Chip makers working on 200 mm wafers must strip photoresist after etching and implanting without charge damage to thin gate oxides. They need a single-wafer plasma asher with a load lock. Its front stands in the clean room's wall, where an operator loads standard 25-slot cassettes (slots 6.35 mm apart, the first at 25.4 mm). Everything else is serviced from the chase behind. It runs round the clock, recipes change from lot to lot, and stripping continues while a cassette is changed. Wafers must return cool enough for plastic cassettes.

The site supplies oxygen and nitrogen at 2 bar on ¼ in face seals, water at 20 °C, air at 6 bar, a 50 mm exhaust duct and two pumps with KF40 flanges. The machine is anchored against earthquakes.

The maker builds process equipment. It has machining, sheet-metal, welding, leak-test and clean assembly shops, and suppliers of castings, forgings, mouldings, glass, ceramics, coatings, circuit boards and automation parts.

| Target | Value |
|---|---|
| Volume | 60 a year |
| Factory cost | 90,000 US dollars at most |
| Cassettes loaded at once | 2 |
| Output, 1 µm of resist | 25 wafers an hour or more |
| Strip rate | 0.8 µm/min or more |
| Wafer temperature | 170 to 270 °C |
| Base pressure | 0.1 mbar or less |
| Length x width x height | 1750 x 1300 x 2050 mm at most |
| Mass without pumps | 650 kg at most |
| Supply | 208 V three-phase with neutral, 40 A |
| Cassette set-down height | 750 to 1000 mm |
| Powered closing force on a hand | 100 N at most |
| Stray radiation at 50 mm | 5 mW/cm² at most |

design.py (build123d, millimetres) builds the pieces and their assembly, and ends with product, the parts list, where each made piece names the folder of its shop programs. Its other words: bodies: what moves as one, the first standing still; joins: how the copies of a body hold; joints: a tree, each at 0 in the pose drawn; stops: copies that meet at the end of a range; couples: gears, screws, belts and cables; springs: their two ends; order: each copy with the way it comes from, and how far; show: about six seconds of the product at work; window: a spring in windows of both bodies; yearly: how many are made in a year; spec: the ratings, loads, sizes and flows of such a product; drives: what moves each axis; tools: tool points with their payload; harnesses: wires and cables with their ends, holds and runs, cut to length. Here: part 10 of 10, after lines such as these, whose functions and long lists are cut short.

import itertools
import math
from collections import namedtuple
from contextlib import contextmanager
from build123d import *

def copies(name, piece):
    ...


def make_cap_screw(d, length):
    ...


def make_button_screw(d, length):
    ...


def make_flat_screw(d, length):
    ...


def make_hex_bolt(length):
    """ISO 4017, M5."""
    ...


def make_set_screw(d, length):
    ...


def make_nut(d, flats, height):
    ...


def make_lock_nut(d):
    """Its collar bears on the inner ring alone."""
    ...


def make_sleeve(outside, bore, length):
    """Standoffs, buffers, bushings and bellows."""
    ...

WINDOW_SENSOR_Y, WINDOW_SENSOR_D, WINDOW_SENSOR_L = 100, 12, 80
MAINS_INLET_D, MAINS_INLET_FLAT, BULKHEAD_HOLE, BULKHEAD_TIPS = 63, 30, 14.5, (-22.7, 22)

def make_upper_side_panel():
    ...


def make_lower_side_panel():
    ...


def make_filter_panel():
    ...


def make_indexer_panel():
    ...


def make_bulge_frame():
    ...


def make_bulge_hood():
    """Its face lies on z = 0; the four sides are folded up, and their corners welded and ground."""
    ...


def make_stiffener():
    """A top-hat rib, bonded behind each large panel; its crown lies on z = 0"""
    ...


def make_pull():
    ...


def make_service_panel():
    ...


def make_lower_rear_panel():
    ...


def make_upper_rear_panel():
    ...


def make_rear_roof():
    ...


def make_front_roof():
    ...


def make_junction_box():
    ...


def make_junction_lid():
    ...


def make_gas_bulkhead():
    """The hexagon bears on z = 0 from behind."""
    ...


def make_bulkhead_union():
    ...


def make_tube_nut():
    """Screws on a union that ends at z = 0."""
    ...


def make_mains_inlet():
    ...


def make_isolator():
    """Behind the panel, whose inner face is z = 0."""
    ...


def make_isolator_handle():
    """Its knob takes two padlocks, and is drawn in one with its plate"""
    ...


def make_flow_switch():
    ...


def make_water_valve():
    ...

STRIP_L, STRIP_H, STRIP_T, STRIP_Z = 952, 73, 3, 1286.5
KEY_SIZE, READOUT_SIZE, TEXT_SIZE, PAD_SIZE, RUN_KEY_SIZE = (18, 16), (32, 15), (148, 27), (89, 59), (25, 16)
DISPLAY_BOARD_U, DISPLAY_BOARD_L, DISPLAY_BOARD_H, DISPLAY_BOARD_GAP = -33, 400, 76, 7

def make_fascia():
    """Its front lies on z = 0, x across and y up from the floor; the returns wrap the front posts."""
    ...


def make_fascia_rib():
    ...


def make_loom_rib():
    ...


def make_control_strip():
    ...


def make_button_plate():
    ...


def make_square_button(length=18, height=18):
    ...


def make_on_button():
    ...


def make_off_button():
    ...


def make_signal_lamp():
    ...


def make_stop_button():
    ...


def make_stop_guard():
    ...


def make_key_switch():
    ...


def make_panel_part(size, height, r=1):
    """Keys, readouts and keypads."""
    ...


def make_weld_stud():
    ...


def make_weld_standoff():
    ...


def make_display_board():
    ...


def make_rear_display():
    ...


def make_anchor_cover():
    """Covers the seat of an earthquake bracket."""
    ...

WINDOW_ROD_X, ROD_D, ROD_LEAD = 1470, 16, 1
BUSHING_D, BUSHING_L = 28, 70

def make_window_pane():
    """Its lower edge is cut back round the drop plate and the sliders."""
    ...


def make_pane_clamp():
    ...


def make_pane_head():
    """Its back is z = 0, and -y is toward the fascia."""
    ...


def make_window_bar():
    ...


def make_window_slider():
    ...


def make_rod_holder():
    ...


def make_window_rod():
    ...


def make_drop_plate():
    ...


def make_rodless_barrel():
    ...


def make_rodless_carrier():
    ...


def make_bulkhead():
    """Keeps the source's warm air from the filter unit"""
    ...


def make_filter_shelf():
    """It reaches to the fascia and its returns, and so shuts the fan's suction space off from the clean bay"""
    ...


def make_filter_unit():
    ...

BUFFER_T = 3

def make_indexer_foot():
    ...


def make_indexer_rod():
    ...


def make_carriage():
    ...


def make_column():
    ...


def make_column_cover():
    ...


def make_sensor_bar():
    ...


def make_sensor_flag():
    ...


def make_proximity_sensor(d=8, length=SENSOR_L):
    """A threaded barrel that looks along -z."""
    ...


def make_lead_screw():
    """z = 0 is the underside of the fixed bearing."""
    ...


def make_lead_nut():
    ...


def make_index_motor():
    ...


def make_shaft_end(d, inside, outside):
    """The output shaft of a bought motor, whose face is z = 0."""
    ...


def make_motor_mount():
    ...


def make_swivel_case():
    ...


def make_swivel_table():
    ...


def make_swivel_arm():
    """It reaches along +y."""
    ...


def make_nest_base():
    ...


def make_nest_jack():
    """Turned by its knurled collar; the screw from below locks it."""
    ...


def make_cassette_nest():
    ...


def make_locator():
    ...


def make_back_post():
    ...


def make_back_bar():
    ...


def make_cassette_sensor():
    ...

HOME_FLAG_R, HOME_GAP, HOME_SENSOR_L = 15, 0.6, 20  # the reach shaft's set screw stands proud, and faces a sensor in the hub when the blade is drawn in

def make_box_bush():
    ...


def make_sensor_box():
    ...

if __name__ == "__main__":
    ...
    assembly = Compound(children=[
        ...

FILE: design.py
        *copies("Indexer rod", make_indexer_rod()),  # Indexer rod
        *copies("Upper buffer", make_sleeve(26, ROD_D - 0.5, BUFFER_T)),  # Upper buffer
        *copies("Carriage", make_carriage()),  # Carriage
        *copies("Ball bushing", make_sleeve(BUSHING_D, ROD_D, BUSHING_L)),  # Ball bushing
        *copies("Lead nut", make_lead_nut()),  # Lead nut
        *copies("Column", make_column()),  # Column
        *copies("Column cover", make_column_cover()),  # Column cover
        *copies("Sensor flag", make_sensor_flag()),  # Sensor flag
        *copies("Button screw M3x8", make_button_screw(3, 8)),  # Button screw M3x8
        *copies("Sensor bar", make_sensor_bar()),  # Sensor bar
        *copies("Cap screw M4x20", make_cap_screw(4, 20)),  # Cap screw M4x20
        *copies("Proximity sensor", make_proximity_sensor()),  # Proximity sensor
        *copies("Wafer sensor", make_proximity_sensor()),  # Wafer sensor
        *copies("Home sensor", make_proximity_sensor(8, HOME_SENSOR_L)),  # Home sensor
        *copies("Thin nut M8x1", make_nut(8, 13, 4)),  # Thin nut M8x1
        *copies("Sensor box", make_sensor_box()),  # Sensor box
        *copies("Cap screw M6x40", make_cap_screw(6, 40)),  # Cap screw M6x40
        *copies("Lead screw", make_lead_screw()),  # Lead screw
        *copies("Lock nut M8x1", make_lock_nut(8)),  # Lock nut M8x1
        *copies("Lower buffer", make_sleeve(26, ROD_D - 0.5, BUFFER_T + 12)),  # Lower buffer
        *copies("Indexer foot", make_indexer_foot()),  # Indexer foot
        *copies("Coupling", make_sleeve(25, 8, 30)),  # Coupling
        *copies("Motor mount", make_motor_mount()),  # Motor mount
        *copies("Index motor", make_index_motor()),  # Index motor
        *copies("Index motor shaft", make_shaft_end(8, 40, 21)),  # Index motor shaft
        *copies("Swivel case", make_swivel_case()),  # Swivel case
        *copies("Swivel table", make_swivel_table()),  # Swivel table
        *copies("Cassette nest", make_cassette_nest()),  # Cassette nest
        *copies("Nest jack", make_nest_jack()),  # Nest jack
        *copies("Nest base", make_nest_base()),  # Nest base
        *copies("Swivel arm", make_swivel_arm()),  # Swivel arm
        *copies("Back post", make_back_post()),  # Back post
        *copies("Back bar", make_back_bar()),  # Back bar
        *copies("Cassette sensor", make_cassette_sensor()),  # Cassette sensor
        *copies("Locator", make_locator()),  # Locator
        *copies("Filter shelf", make_filter_shelf()),  # Filter shelf
        *copies("Bulkhead", make_bulkhead()),  # Bulkhead
        *copies("Filter unit", make_filter_unit()),  # Filter unit
        *copies("Rodless barrel", make_rodless_barrel()),  # Rodless barrel
        *copies("Rodless carrier", make_rodless_carrier()),  # Rodless carrier
        *copies("Hex bolt M5x35", make_hex_bolt(35)),  # Hex bolt M5x35
        *copies("Window bar", make_window_bar()),  # Window bar
        *copies("Window slider", make_window_slider()),  # Window slider
        *copies("Drop plate", make_drop_plate()),  # Drop plate
        *copies("Cap screw M5x14", make_cap_screw(5, 14)),  # Cap screw M5x14
        *copies("Window rod", make_window_rod()),  # Window rod
        *copies("Rod holder", make_rod_holder()),  # Rod holder
        *copies("Hex bolt M5x75", make_hex_bolt(75)),  # Hex bolt M5x75
        *copies("Set screw M5x6", make_set_screw(5, 6)),  # Set screw M5x6
        *copies("Window pane", make_window_pane()),  # Window pane
        *copies("Pane clamp", make_pane_clamp()),  # Pane clamp
        *copies("Pane head", make_pane_head()),  # Pane head
        *copies("Flat screw M5x22", make_flat_screw(5, 22)),  # Flat screw M5x22
        *copies("Window sensor", make_proximity_sensor(WINDOW_SENSOR_D, WINDOW_SENSOR_L)),  # Window sensor
        *copies("Fascia", make_fascia()),  # Fascia
        *copies("Fascia rib", make_fascia_rib()),  # Fascia rib
        *copies("Loom rib", make_loom_rib()),  # Loom rib
        *copies("Control strip", make_control_strip()),  # Control strip
        *copies("Weld stud", make_weld_stud()),  # Weld stud
        *copies("Weld standoff", make_weld_standoff()),  # Weld standoff
        *copies("Red button", make_square_button()),  # Red button
        *copies("Ring nut 16", make_sleeve(20, 16, 4)),  # Ring nut 16
        *copies("Mode button", make_square_button(20, 17)),  # Mode button
        *copies("Key switch", make_key_switch()),  # Key switch
        *copies("Halt button", make_square_button(*RUN_KEY_SIZE)),  # Halt button
        *copies("Start button", make_square_button(*RUN_KEY_SIZE)),  # Start button
        *copies("On button", make_on_button()),  # On button
        *copies("Ring nut 22", make_sleeve(28, 22, 5)),  # Ring nut 22
        *copies("Off button", make_off_button()),  # Off button
        *copies("Stop guard", make_stop_guard()),  # Stop guard
        *copies("Stop button", make_stop_button()),  # Stop button
        *copies("Keypad", make_panel_part(PAD_SIZE, 1, 3)),  # Keypad
        *copies("Nut M4", make_nut(4, 7, 3.2)),  # Nut M4
        *copies("Display board", make_display_board()),  # Display board
        *copies("Key", make_panel_part(KEY_SIZE, DISPLAY_BOARD_GAP + STRIP_T + 2)),  # Key
        *copies("Readout", make_panel_part(READOUT_SIZE, DISPLAY_BOARD_GAP + STRIP_T)),  # Readout
        *copies("Text display", make_panel_part(TEXT_SIZE, DISPLAY_BOARD_GAP + STRIP_T - 1)),  # Text display
        *copies("Red lamp", make_signal_lamp()),  # Red lamp
        *copies("Button plate", make_button_plate()),  # Button plate
        *copies("Yellow lamp", make_signal_lamp()),  # Yellow lamp
        *copies("Anchor cover", make_anchor_cover()),  # Anchor cover
        *copies("Service panel", make_service_panel()),  # Service panel
        *copies("Gas bulkhead", make_gas_bulkhead()),  # Gas bulkhead
        *copies("Gas bulkhead nut", make_nut(14.29, 19.05, 4)),  # Gas bulkhead nut
        *copies("Bulkhead union", make_bulkhead_union()),  # Bulkhead union
        *copies("Tube nut", make_tube_nut()),  # Tube nut
        *copies("Union nut", make_nut(14, 19, 4)),  # Union nut
        *copies("Flow switch", make_flow_switch()),  # Flow switch
        *copies("Water valve", make_water_valve()),  # Water valve
        *copies("Isolator", make_isolator()),  # Isolator
        *copies("Isolator handle", make_isolator_handle()),  # Isolator handle
        *copies("Mains inlet", make_mains_inlet()),  # Mains inlet
        *copies("Inlet nut", make_nut(MAINS_INLET_D, 75, 8)),  # Inlet nut
        *copies("Lower rear panel", make_lower_rear_panel()),  # Lower rear panel
        *copies("Upper rear panel", make_upper_rear_panel()),  # Upper rear panel
        *copies("Stiffener", make_stiffener()),  # Stiffener
        *copies("Rear display", make_rear_display()),  # Rear display
        *copies("Rear roof", make_rear_roof()),  # Rear roof
        *copies("Front roof", make_front_roof()),  # Front roof
        *copies("Junction box", make_junction_box()),  # Junction box
        *copies("Box bush", make_box_bush()),  # Box bush
        *copies("Junction lid", make_junction_lid()),  # Junction lid
        *copies("Upper side panel", make_upper_side_panel()),  # Upper side panel
        *copies("Pull", make_pull()),  # Pull
        *copies("Lower side panel", make_lower_side_panel()),  # Lower side panel
        *copies("Filter panel", make_filter_panel()),  # Filter panel
        *copies("Bulge frame", make_bulge_frame()),  # Bulge frame
        *copies("Bulge hood", make_bulge_hood()),  # Bulge hood
        *copies("Indexer panel", make_indexer_panel()),  # Indexer panel
    ])
